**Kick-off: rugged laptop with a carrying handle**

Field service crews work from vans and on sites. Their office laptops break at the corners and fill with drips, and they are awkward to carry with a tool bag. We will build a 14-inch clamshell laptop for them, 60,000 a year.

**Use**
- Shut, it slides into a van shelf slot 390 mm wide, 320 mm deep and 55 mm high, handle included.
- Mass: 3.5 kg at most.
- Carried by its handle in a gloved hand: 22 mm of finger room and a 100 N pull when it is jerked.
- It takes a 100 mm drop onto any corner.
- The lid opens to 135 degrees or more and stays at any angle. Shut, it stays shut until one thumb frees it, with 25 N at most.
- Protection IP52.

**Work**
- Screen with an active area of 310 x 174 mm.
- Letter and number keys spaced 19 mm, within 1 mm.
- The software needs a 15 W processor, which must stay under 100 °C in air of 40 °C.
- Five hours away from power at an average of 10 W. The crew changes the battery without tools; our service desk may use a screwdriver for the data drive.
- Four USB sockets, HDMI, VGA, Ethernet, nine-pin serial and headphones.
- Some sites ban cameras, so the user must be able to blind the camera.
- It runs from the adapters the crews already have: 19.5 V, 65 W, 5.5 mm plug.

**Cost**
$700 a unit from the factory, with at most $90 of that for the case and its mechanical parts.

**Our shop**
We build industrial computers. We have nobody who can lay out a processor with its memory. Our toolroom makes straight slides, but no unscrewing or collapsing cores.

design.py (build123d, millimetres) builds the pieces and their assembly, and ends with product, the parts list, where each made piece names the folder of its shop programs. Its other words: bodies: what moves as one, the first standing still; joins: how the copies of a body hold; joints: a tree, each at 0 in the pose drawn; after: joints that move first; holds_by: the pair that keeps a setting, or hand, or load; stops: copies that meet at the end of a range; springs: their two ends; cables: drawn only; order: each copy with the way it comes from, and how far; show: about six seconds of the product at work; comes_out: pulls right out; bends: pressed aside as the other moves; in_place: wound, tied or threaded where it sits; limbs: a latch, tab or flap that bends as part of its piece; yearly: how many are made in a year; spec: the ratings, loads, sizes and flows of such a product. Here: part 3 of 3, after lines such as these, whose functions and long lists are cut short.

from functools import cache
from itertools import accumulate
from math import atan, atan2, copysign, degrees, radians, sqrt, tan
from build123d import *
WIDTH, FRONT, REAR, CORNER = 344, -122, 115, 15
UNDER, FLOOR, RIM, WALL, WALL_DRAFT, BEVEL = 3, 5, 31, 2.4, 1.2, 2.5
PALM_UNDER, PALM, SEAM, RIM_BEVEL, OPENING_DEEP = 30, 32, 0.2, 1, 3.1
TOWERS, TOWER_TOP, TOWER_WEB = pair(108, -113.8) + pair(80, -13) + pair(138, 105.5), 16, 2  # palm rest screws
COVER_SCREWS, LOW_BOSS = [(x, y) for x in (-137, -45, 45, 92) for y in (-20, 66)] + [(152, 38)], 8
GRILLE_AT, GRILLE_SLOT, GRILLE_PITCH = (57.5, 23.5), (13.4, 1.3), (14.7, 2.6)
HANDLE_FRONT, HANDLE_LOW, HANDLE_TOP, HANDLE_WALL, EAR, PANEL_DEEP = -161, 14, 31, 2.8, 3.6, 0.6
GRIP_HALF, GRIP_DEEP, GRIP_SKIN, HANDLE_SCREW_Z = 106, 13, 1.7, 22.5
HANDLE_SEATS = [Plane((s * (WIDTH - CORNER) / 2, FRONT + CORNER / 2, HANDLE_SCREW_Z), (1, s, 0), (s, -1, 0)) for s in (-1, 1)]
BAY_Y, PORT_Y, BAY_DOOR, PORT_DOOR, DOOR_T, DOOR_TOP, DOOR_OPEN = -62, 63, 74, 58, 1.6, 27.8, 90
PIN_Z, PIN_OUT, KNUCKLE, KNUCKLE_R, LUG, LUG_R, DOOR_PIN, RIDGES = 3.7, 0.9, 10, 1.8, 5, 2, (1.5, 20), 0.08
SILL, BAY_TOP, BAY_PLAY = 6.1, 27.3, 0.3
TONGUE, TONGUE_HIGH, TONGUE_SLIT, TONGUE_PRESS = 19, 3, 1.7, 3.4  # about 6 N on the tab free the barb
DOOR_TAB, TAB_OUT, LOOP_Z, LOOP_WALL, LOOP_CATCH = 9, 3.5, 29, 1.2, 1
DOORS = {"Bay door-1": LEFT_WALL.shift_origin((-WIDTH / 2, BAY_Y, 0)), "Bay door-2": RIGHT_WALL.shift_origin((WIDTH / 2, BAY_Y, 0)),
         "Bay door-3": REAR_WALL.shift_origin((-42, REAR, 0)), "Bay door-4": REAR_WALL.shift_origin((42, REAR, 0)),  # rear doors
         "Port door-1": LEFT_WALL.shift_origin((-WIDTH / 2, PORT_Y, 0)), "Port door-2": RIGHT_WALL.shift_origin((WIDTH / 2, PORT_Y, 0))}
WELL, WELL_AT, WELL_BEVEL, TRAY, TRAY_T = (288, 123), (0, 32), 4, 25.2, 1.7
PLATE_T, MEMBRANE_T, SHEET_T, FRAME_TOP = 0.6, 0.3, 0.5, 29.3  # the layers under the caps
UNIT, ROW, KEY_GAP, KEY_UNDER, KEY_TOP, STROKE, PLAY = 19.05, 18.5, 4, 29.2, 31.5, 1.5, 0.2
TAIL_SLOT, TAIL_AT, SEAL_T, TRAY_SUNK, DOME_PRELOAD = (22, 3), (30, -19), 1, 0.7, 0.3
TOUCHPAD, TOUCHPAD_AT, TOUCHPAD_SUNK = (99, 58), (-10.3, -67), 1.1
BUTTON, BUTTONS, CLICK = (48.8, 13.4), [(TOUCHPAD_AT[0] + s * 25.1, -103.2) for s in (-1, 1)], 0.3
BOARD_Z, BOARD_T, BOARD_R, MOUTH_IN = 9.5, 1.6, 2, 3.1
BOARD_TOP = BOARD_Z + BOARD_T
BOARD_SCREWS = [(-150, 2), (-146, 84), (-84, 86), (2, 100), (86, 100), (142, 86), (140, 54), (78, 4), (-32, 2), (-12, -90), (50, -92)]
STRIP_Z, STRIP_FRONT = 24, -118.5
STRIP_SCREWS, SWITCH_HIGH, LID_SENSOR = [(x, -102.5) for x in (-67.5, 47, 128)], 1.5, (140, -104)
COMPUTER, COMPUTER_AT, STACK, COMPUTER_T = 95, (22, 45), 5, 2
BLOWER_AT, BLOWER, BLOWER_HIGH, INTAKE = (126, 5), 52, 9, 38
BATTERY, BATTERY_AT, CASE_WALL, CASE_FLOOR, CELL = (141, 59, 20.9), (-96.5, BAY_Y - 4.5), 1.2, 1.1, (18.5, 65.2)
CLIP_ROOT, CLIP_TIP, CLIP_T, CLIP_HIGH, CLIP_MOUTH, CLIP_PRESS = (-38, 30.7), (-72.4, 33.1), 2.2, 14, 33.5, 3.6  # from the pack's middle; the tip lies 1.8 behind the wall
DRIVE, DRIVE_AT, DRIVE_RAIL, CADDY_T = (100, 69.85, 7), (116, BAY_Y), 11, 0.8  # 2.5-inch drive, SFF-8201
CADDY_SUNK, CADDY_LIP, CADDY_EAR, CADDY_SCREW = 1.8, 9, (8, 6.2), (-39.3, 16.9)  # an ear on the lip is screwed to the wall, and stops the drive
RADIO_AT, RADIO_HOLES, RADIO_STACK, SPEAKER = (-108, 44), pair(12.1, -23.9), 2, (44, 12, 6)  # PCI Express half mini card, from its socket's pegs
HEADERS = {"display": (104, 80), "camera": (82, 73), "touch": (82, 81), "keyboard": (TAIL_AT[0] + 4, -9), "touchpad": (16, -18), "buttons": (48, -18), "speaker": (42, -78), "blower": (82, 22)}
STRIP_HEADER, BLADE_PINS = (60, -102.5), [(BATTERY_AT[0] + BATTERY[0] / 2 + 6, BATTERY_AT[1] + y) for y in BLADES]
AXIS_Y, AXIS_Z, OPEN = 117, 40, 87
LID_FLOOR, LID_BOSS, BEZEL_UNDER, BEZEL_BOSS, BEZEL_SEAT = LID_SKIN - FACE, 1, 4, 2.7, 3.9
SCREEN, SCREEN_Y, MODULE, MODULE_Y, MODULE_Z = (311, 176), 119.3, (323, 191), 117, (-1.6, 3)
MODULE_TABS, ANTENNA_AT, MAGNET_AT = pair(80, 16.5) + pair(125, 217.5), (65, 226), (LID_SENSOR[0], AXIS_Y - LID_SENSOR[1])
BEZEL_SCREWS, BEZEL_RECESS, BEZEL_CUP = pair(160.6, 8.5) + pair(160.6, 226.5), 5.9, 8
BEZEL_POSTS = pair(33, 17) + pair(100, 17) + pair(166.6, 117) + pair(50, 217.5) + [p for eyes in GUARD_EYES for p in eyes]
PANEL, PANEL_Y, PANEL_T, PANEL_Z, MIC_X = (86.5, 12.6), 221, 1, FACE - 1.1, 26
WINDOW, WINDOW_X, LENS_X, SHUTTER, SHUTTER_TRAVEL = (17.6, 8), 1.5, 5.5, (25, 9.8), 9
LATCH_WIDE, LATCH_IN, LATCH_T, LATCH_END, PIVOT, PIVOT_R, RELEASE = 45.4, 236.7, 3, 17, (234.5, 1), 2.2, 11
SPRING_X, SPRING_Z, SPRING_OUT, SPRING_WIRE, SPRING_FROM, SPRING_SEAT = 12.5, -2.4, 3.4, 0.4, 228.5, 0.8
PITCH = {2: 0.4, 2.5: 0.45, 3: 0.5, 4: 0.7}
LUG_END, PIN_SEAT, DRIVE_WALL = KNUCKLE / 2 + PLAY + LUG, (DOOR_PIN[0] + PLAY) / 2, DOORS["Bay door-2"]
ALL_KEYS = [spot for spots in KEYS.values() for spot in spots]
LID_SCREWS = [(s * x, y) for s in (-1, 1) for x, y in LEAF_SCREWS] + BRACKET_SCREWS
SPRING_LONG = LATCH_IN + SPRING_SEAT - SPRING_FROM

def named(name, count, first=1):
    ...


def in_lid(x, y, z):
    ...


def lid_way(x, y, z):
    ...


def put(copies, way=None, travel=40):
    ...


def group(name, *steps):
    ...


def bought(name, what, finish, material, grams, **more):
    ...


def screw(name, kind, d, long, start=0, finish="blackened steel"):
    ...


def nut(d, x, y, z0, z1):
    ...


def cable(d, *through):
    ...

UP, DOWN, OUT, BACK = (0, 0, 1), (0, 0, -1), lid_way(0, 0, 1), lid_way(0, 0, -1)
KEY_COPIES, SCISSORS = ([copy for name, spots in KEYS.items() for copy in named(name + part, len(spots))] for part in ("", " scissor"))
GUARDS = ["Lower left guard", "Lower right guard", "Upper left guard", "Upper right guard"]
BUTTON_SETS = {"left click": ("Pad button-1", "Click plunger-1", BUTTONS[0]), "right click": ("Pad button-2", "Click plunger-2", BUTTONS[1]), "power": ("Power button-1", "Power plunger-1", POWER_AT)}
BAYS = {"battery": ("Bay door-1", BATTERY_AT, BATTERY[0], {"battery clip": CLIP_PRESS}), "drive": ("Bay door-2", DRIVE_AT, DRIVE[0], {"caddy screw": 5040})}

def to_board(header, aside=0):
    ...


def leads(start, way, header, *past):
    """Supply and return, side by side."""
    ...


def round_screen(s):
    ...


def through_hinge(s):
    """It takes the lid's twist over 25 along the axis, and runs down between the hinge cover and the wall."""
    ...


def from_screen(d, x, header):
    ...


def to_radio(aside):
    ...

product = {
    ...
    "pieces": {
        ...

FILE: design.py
        **bought("Standoff", "solder-on standoff M2.5 x 5", "brass", "brass", 0.6, threads=[nut(2.5, 0, 0, -1.4, STACK)]),
        **bought("Card standoff", "solder-on standoff M2 x 2", "brass", "brass", 0.3, threads=[nut(2, 0, 0, -1.4, RADIO_STACK)]),
        # every screw has a locking patch on its thread
        **{k: v for name in ("Cover screw", "Keeper screw", "Lid screw", "Caddy screw") for k, v in screw(name, "wafer-head screw", 2.5, 6).items()}, **screw("Bumper screw", "shoulder screw", 2.5, 4.5),
        **screw("Screen screw", "shoulder screw", 2.5, 3.5), **screw("Hinge screw", "wafer-head screw", 3, 10),
        **screw("Keyboard screw", "wafer-head screw", 2, 7), **screw("Drive screw", "wafer-head screw", 3, 3), **screw("Handle screw", "countersunk cross screw DIN 965", 4, 10, 1.75, "stainless steel"),

        **{name: {"bought": "ISO7045 M2.5x5"} for name in ("Board screw", "Blower screw", "Button board screw")},
        "Palm screw": {"bought": "ISO7045 M2.5x6"}, "Processor screw": {"bought": "ISO7045 M2.5x6"}, "Bezel screw": {"bought": "ISO7045 M2.5x6", "finish": "blackened steel"},
        "Cooler screw": {"bought": "ISO7045 M2x4"}, "Card screw": {"bought": "ISO7045 M2x4"}, "Back screw": {"bought": "TAPPING 2.2x6.5", "finish": "blackened steel"}, "Lid magnet": {"bought": "MAGNET 6x3"},
        "Insert": {"bought": "INSERT M2.5x4"}, "Keyboard insert": {"bought": "INSERT M2x3"},
        **bought("Door pin", "centre-grooved pin 1.5 x 20, ISO 8742", "stainless steel", "stainless steel 303", 0.25),
        **bought("Latch pin", "centre-grooved pin 2 x 20, ISO 8742", "stainless steel", "stainless steel 303", 0.5),
        **bought("Grommet", "split grommet, bore 4.5, for a hole of 7 in a wall of 2.5", "black rubber", "rubber EPDM", 0.2),
        **bought("Screen damper", "damping grommet, bore 4, for a hole of 5.5 in a sheet of 0.8", "black rubber", "rubber EPDM", 0.1)},
    "bodies": {
        "base": [],
        "lid": ["Lid shell-1", "Left hinge leaf-1", "Right hinge leaf-1", *named("Hinge shaft", 2), *named("Lid screw", len(LID_SCREWS)), "Latch bracket-1", "Latch pin-1", *named("Latch spring", 2), "Screen-1", *named("Gasket", 2),
                *named("Screen damper", 4), *named("Screen screw", 4), *named("Back screw", len(BEZEL_POSTS)), "Lid magnet-1",
                *[f"{name}-1" for name in GUARDS], "Bezel-1", *named("Bezel screw", 4), *named("Rest pad", 2), "Camera panel-1", "Camera-1", *named("Antenna", 2)],
        "latch": ["Latch-1"], "shutter": ["Shutter-1"],
        "battery": ["Battery tray-1", "Cell pack-1", "Battery lid-1"], "drive": ["Caddy-1", "Drive-1", *named("Drive screw", 4)], "caddy screw": ["Caddy screw-1"],
        **{door: [door, pin] for door, pin in zip(DOORS, named("Door pin", 6))},
        **{name: [button, plunger] for name, (button, plunger, _) in BUTTON_SETS.items()}, **{key: [key] for key in KEY_COPIES}},
    # The inserts are knurled and set hot; the computer module and the radio card plug into sockets, and these are soldered; the thermal pad clings by its own tack;
    # the battery's lid is welded by ultrasound, on its energy director; flat pieces are glued with double-sided tape; the buttons are held by their tabs and only touch the plungers
    "joins": [
        ["Grip-1", "Handle frame-1", "overmould"], ["Light pipe-1", "Handle frame-1", "glue"], ["Speaker-1", "Chassis-1", "glue"], *[[grommet, "Chassis-1", "snap"] for grommet in named("Grommet", 2)],
        *[[pin, door, "press"] for door, pin in zip(DOORS, named("Door pin", 6))], *[[scissor, "Key frame-1", "press"] for scissor in SCISSORS],
        *[[part, "Mainboard-1", "solder"] for part in ("Processor-1", "Radio card-1", "Battery plug-1", "Drive socket-1", "Power switch-1", *named("Standoff", 4), *named("Card standoff", 2))],
        *[[switch, "Button board-1", "solder"] for switch in named("Click switch", 2)], *[[button, plunger, "rests"] for button, plunger, _ in BUTTON_SETS.values()],
        ["Thermal pad-1", "Cold plate-1", "glue"], ["Heat pipe-1", "Cold plate-1", "solder"], ["Heat pipe-1", "Fin stack-1", "solder"],
        ["Cell pack-1", "Battery tray-1", "glue"], ["Battery lid-1", "Battery tray-1", "weld"],
        *[[insert, "Palm rest-1", "press"] for insert in named("Insert", len(TOWERS + STRIP_SCREWS)) + named("Keyboard insert", 6)],
        *[[part, "Palm rest-1", "glue"] for part in ("Touchpad-1", "Pad boot-1", "Power boot-1", "Tail seal-1", "Service patch-1")], ["Membrane-1", "Key plate-1", "glue"], ["Key frame-1", "Key plate-1", "stake"],
        ["Hinge shaft-1", "Left hinge leaf-1", "press"], ["Hinge shaft-2", "Right hinge leaf-1", "press"], ["Latch pin-1", "Latch bracket-1", "press"],
        *[[gasket, "Screen-1", "glue"] for gasket in named("Gasket", 2)], *[[damper, "Screen-1", "snap"] for damper in named("Screen damper", 4)],
        *[[part, "Bezel-1", "glue"] for part in ("Camera panel-1", "Camera-1", "Lid magnet-1", *named("Rest pad", 2), *named("Antenna", 2))]],
    "joints": [
        # the latch frees the lid only from shut, and closing cams it aside; the second band and shaft hold as much as the first
        {"name": "lid", "type": "hinge", "on": "base", "moves": "lid", "at": (0, AXIS_Y, AXIS_Z), "axis": (1, 0, 0), "range": (OPEN - 180, OPEN), "after": {"latch": RELEASE}, "holds_by": ["Hinge band-1", "Hinge shaft-1"]},
        {"name": "latch", "type": "hinge", "on": "lid", "moves": "latch", "at": in_lid(0, *PIVOT), "axis": (-1, 0, 0), "range": (0, RELEASE)},
        {"name": "shutter", "type": "slide", "on": "lid", "moves": "shutter", "at": in_lid(0, PANEL_Y, PANEL_Z), "axis": (-1, 0, 0), "range": (0, SHUTTER_TRAVEL), "holds_by": ["Shutter-1", "Bezel-1"]},
        *[{"name": door, "type": "hinge", "on": "base", "moves": door, "at": tuple(wall.from_local_coords((0, PIN_Z, PIN_OUT))), "axis": tuple(wall.x_dir), "range": (0, DOOR_OPEN),
           "after": {f"{door} catch": TONGUE_PRESS}, "holds_by": [door, "Chassis-1"]} for door, wall in DOORS.items()],
        *[{"name": bay, "type": "slide", "on": "base", "moves": bay, "at": (*at, DRIVE_RAIL), "axis": tuple(DOORS[door].z_dir), "range": (0, long + 10), "comes_out": True,
           "after": {door: DOOR_OPEN, **lock}} for bay, (door, at, long, lock) in BAYS.items()],
        {"name": "caddy screw", "type": "screw", "on": "base", "moves": "caddy screw", "at": tuple(DRIVE_WALL.from_local_coords((*CADDY_SCREW, 0))), "axis": (1, 0, 0), "pitch": PITCH[2.5],
         "range": (0, BAYS["drive"][3]["caddy screw"]), "comes_out": True, "after": {"Bay door-2": DOOR_OPEN}},
        *[{"name": name, "type": "slide", "on": "base", "moves": name, "at": (*at, PALM), "axis": DOWN, "range": (0, CLICK)} for name, (_, _, at) in BUTTON_SETS.items()],
        *[{"name": key, "type": "slide", "on": "base", "moves": key, "at": (*at, KEY_TOP), "axis": DOWN, "range": (0, STROKE)} for key, at in zip(KEY_COPIES, ALL_KEYS)]],
    "limbs": [*[{"name": f"{door} catch", "of": door, "box": [(-DOOR_TAB - 0.5, DOOR_TOP - TONGUE_HIGH - 0.5, -1), (TONGUE, PALM, 5)],
                 "at": tuple(wall.from_local_coords((TONGUE, DOOR_TOP - TONGUE_HIGH / 2, 0))), "axis": tuple(wall.z_dir), "range": (0, TONGUE_PRESS)} for door, wall in DOORS.items()],
              {"name": "battery clip", "of": "Battery tray-1", "box": [(CLIP_TIP[0] - 4, BATTERY[1] / 2 + 0.5, 0), (CLIP_ROOT[0] - 1, CLIP_MOUTH + 4, BATTERY[2])],
               "at": (BATTERY_AT[0] + CLIP_ROOT[0] - 1, BATTERY_AT[1] + CLIP_ROOT[1] + CLIP_T / 2, SILL), "axis": UP, "range": (0, CLIP_PRESS)}],
    "stops": [{"joint": "lid", "at": OPEN, "between": ["Rest pad-1", "Palm rest-1"]}, {"joint": "lid", "at": OPEN - 180, "between": ["Lid shell-1", "Hinge cover-1"]},
              *[{"joint": "latch", "at": at, "between": ["Latch-1", "Latch bracket-1"]} for at in (0, RELEASE)],
              *[{"joint": "shutter", "at": at, "between": ["Shutter-1", "Bezel-1"]} for at in (0, SHUTTER_TRAVEL)],
              *[{"joint": door, "at": DOOR_OPEN, "between": [door, "Chassis-1"]} for door in DOORS]],
    "bends": [["Shutter-1", "Bezel-1"], *[["Dome sheet-1", key] for key in KEY_COPIES],
              *[["Pad boot-1", button] for button in named("Pad button", 2)], ["Power boot-1", "Power button-1"]],
    "springs": [{"copy": spring, "from": ["lid", in_lid(x, SPRING_FROM, SPRING_Z)], "to": ["latch", in_lid(x, SPRING_FROM + SPRING_LONG, SPRING_Z)]} for spring, x in zip(named("Latch spring", 2), (-SPRING_X, SPRING_X))],
    "cables": [
        from_screen(2.5, 70, "display"), from_screen(1, 66, "touch"),
        cable(1, ["lid", in_lid(30, PANEL_Y, 1), (1, 0, 0)], *round_screen(1), *through_hinge(1), to_board("camera")),
        cable(0.8, ["lid", in_lid(-ANTENNA_AT[0], ANTENNA_AT[1], BEZEL_UNDER - 0.5), (-1, 0, 0)], *to_radio(0)),
        cable(0.8, ["lid", in_lid(*ANTENNA_AT, BEZEL_UNDER - 0.5), lid_way(0, -1, -1)], *[["lid", in_lid(x, 213.4, 0), (-1, 0, 0)] for x in (55, -100)], *to_radio(1)),
        cable(1.5, ["base", (*TAIL_AT, TRAY + PLATE_T), DOWN], to_board("keyboard")),
        *leads((TOUCHPAD_AT[0] + 28, TOUCHPAD_AT[1], PALM_UNDER - 1), DOWN, "touchpad"), *leads((*STRIP_HEADER, STRIP_Z + BOARD_T + 1), (0, 1, 0), "buttons", (54, -80, 22), (HEADERS["buttons"][0], -30, 19)),
        *leads((GRILLE_AT[0] - 15, FRONT + WALL + SPEAKER[2], GRILLE_AT[1] - 4), (0, 1, 0), "speaker"), *leads((BLOWER_AT[0] - BLOWER / 2, BLOWER_AT[1] + 10, BOARD_TOP + 2), (-1, 0, 0), "blower")],
    "order": [
        put("Chassis-1"), put("Keeper-1", UP), put(named("Keeper screw", 2), UP), put("Speaker-1", (0, 1, 0), 10),
        group("mainboard", put("Mainboard-1"), put(["Battery plug-1", "Drive socket-1", *named("Standoff", 4)], UP), put(["Power switch-1", "Power plunger-1"], UP), put("Processor-1", UP),
              put(named("Processor screw", 4), UP), put(named("Card standoff", 2), DOWN), put("Radio card-1", DOWN), put(named("Card screw", 2), DOWN)),
        put("@mainboard", UP), put(named("Board screw", len(BOARD_SCREWS)), UP), put("Blower-1", UP), put(named("Blower screw", 2), UP),
        group("cooler", put("Heat pipe-1"), put(["Cold plate-1", "Fin stack-1"], DOWN), put("Thermal pad-1", DOWN)), put("@cooler", UP), put(named("Cooler screw", 4), UP),
        group("button board", put("Button board-1"), *[put([f"Click switch-{n}", f"Click plunger-{n}"], UP) for n in (1, 2)]),
        group("keyboard", put("Key frame-1"), put(KEY_COPIES, DOWN), put(SCISSORS, DOWN), put("Dome sheet-1", DOWN), put("Membrane-1", DOWN), put("Key plate-1", DOWN)),
        group("palm rest", put("Palm rest-1"), put(named("Insert", len(TOWERS + STRIP_SCREWS)), DOWN), put(named("Keyboard insert", 6), UP), put(["Touchpad-1", "Tail seal-1"], UP),
              put([*named("Pad button", 2), "Power button-1"], DOWN), put(["Pad boot-1", "Power boot-1"], DOWN), put("@button board", DOWN), put(named("Button board screw", len(STRIP_SCREWS)), DOWN)),
        *[group(f"hinge {n}", put(f"Hinge band-{n}"), put(f"Hinge shaft-{n}", (-s, 0, 0), 50), put(f"Hinge cover-{n}", UP), put(f"{side} hinge leaf-1", (s, 0, 0))) for n, s, side in ((1, -1, "Left"), (2, 1, "Right"))],
        group("latch", put("Latch bracket-1"), put(named("Latch spring", 2), lid_way(0, 1, 0)), put("Latch-1", lid_way(0, 1, 0)), put("Latch pin-1", (1, 0, 0))),
        group("bezel", put("Bezel-1"), put("Shutter-1", OUT), put(["Camera panel-1", *named("Rest pad", 2)], OUT), put(["Camera-1", "Lid magnet-1", *named("Antenna", 2)], BACK)),
        group("screen", put("Screen-1"), put(named("Screen damper", 4), OUT), put("Gasket-1", OUT), put("Gasket-2", BACK)),
        group("lid", put("Lid shell-1"), put("@hinge 1", OUT), put("@hinge 2", OUT), put("@latch", OUT), put(named("Lid screw", len(LID_SCREWS)), OUT), put("@screen", OUT), put(named("Screen screw", 4), OUT),
              *[put(f"{name}-1", lid_way(x / abs(x), 1 if y > MODULE_Y else -1, 0)) for name, (x, y) in zip(GUARDS, BEZEL_SCREWS)], put("@bezel", OUT), put(named("Bezel screw", 4), OUT),
              put(named("Back screw", len(BEZEL_POSTS)), BACK)),
        # the lid's plugs pass the holes end on, and the grommets follow them; all leads are then plugged through the tray and the hatch, the keyboard's last
        put("@palm rest", UP), put(named("Palm screw", len(TOWERS)), DOWN), put(named("Grommet", 2), (0, 1, 0), 10), put("@lid", (0, 1, 0)), put(named("Hinge screw", 4), (0, 1, 0)),
        put("Service patch-1", UP), put("@keyboard", UP), put(named("Keyboard screw", 6), UP), put(named("Rear foot", 2), (0, 1, 0)), put(named("Bumper screw", 2, 5), (0, 1, 0)),
        put("Bottom cover-1", DOWN), put(named("Cover screw", len(COVER_SCREWS)), DOWN), put(named("Bumper", 4), DOWN), put(named("Bumper screw", 4), DOWN),
        group("handle", put("Handle frame-1"), {"put": ["Grip-1"], "in_place": "poured"}, put("Light pipe-1", DOWN)), put("@handle", (0, -1, 0)),
        *[put(f"Handle screw-{n}", seat.z_dir) for n, seat in enumerate(HANDLE_SEATS, 1)],
        group("battery", put("Battery tray-1"), put("Cell pack-1", UP), put("Battery lid-1", UP)), put("@battery", (-1, 0, 0), 160),
        group("drive", put("Caddy-1"), put("Drive-1", UP), put(named("Drive screw", 4), DOWN)), put("@drive", (1, 0, 0), 120), put("Caddy screw-1", (1, 0, 0)),
        *[step for (door, wall), pin in zip(DOORS.items(), named("Door pin", 6)) for step in (put(door, wall.z_dir), put(pin, wall.x_dir, 21))]],

    "show": [{"move": {"power": CLICK}, "seconds": 0.3}, {"move": {"power": 0}, "light": True, "seconds": 0.3}, {"move": {"lid": -35, "shutter": SHUTTER_TRAVEL}, "seconds": 1.2},
             {"move": {"Letter key-29": STROKE, "Space bar-1": STROKE}, "seconds": 0.3}, {"move": {"Letter key-29": 0, "Space bar-1": 0}, "seconds": 0.3},
             {"move": {"latch": RELEASE}, "seconds": 0.3}, {"move": {"lid": OPEN}, "seconds": 1.5}, {"move": {"latch": 0}, "seconds": 0.3},
             {"move": {"latch": RELEASE}, "seconds": 0.3}, {"move": {"lid": 0}, "seconds": 1.2}, {"move": {"latch": 0}, "seconds": 0.2}],
    "spec": {"grams": 3000, "volts": 19.5, "watts": 65, "ip": 52,
             "loads": [{"on": "Grip-1", "newtons": 120, "way": (0, -1, 0), "at": (0, HANDLE_FRONT + GRIP_DEEP / 2, HANDLE_SCREW_Z)}]}}
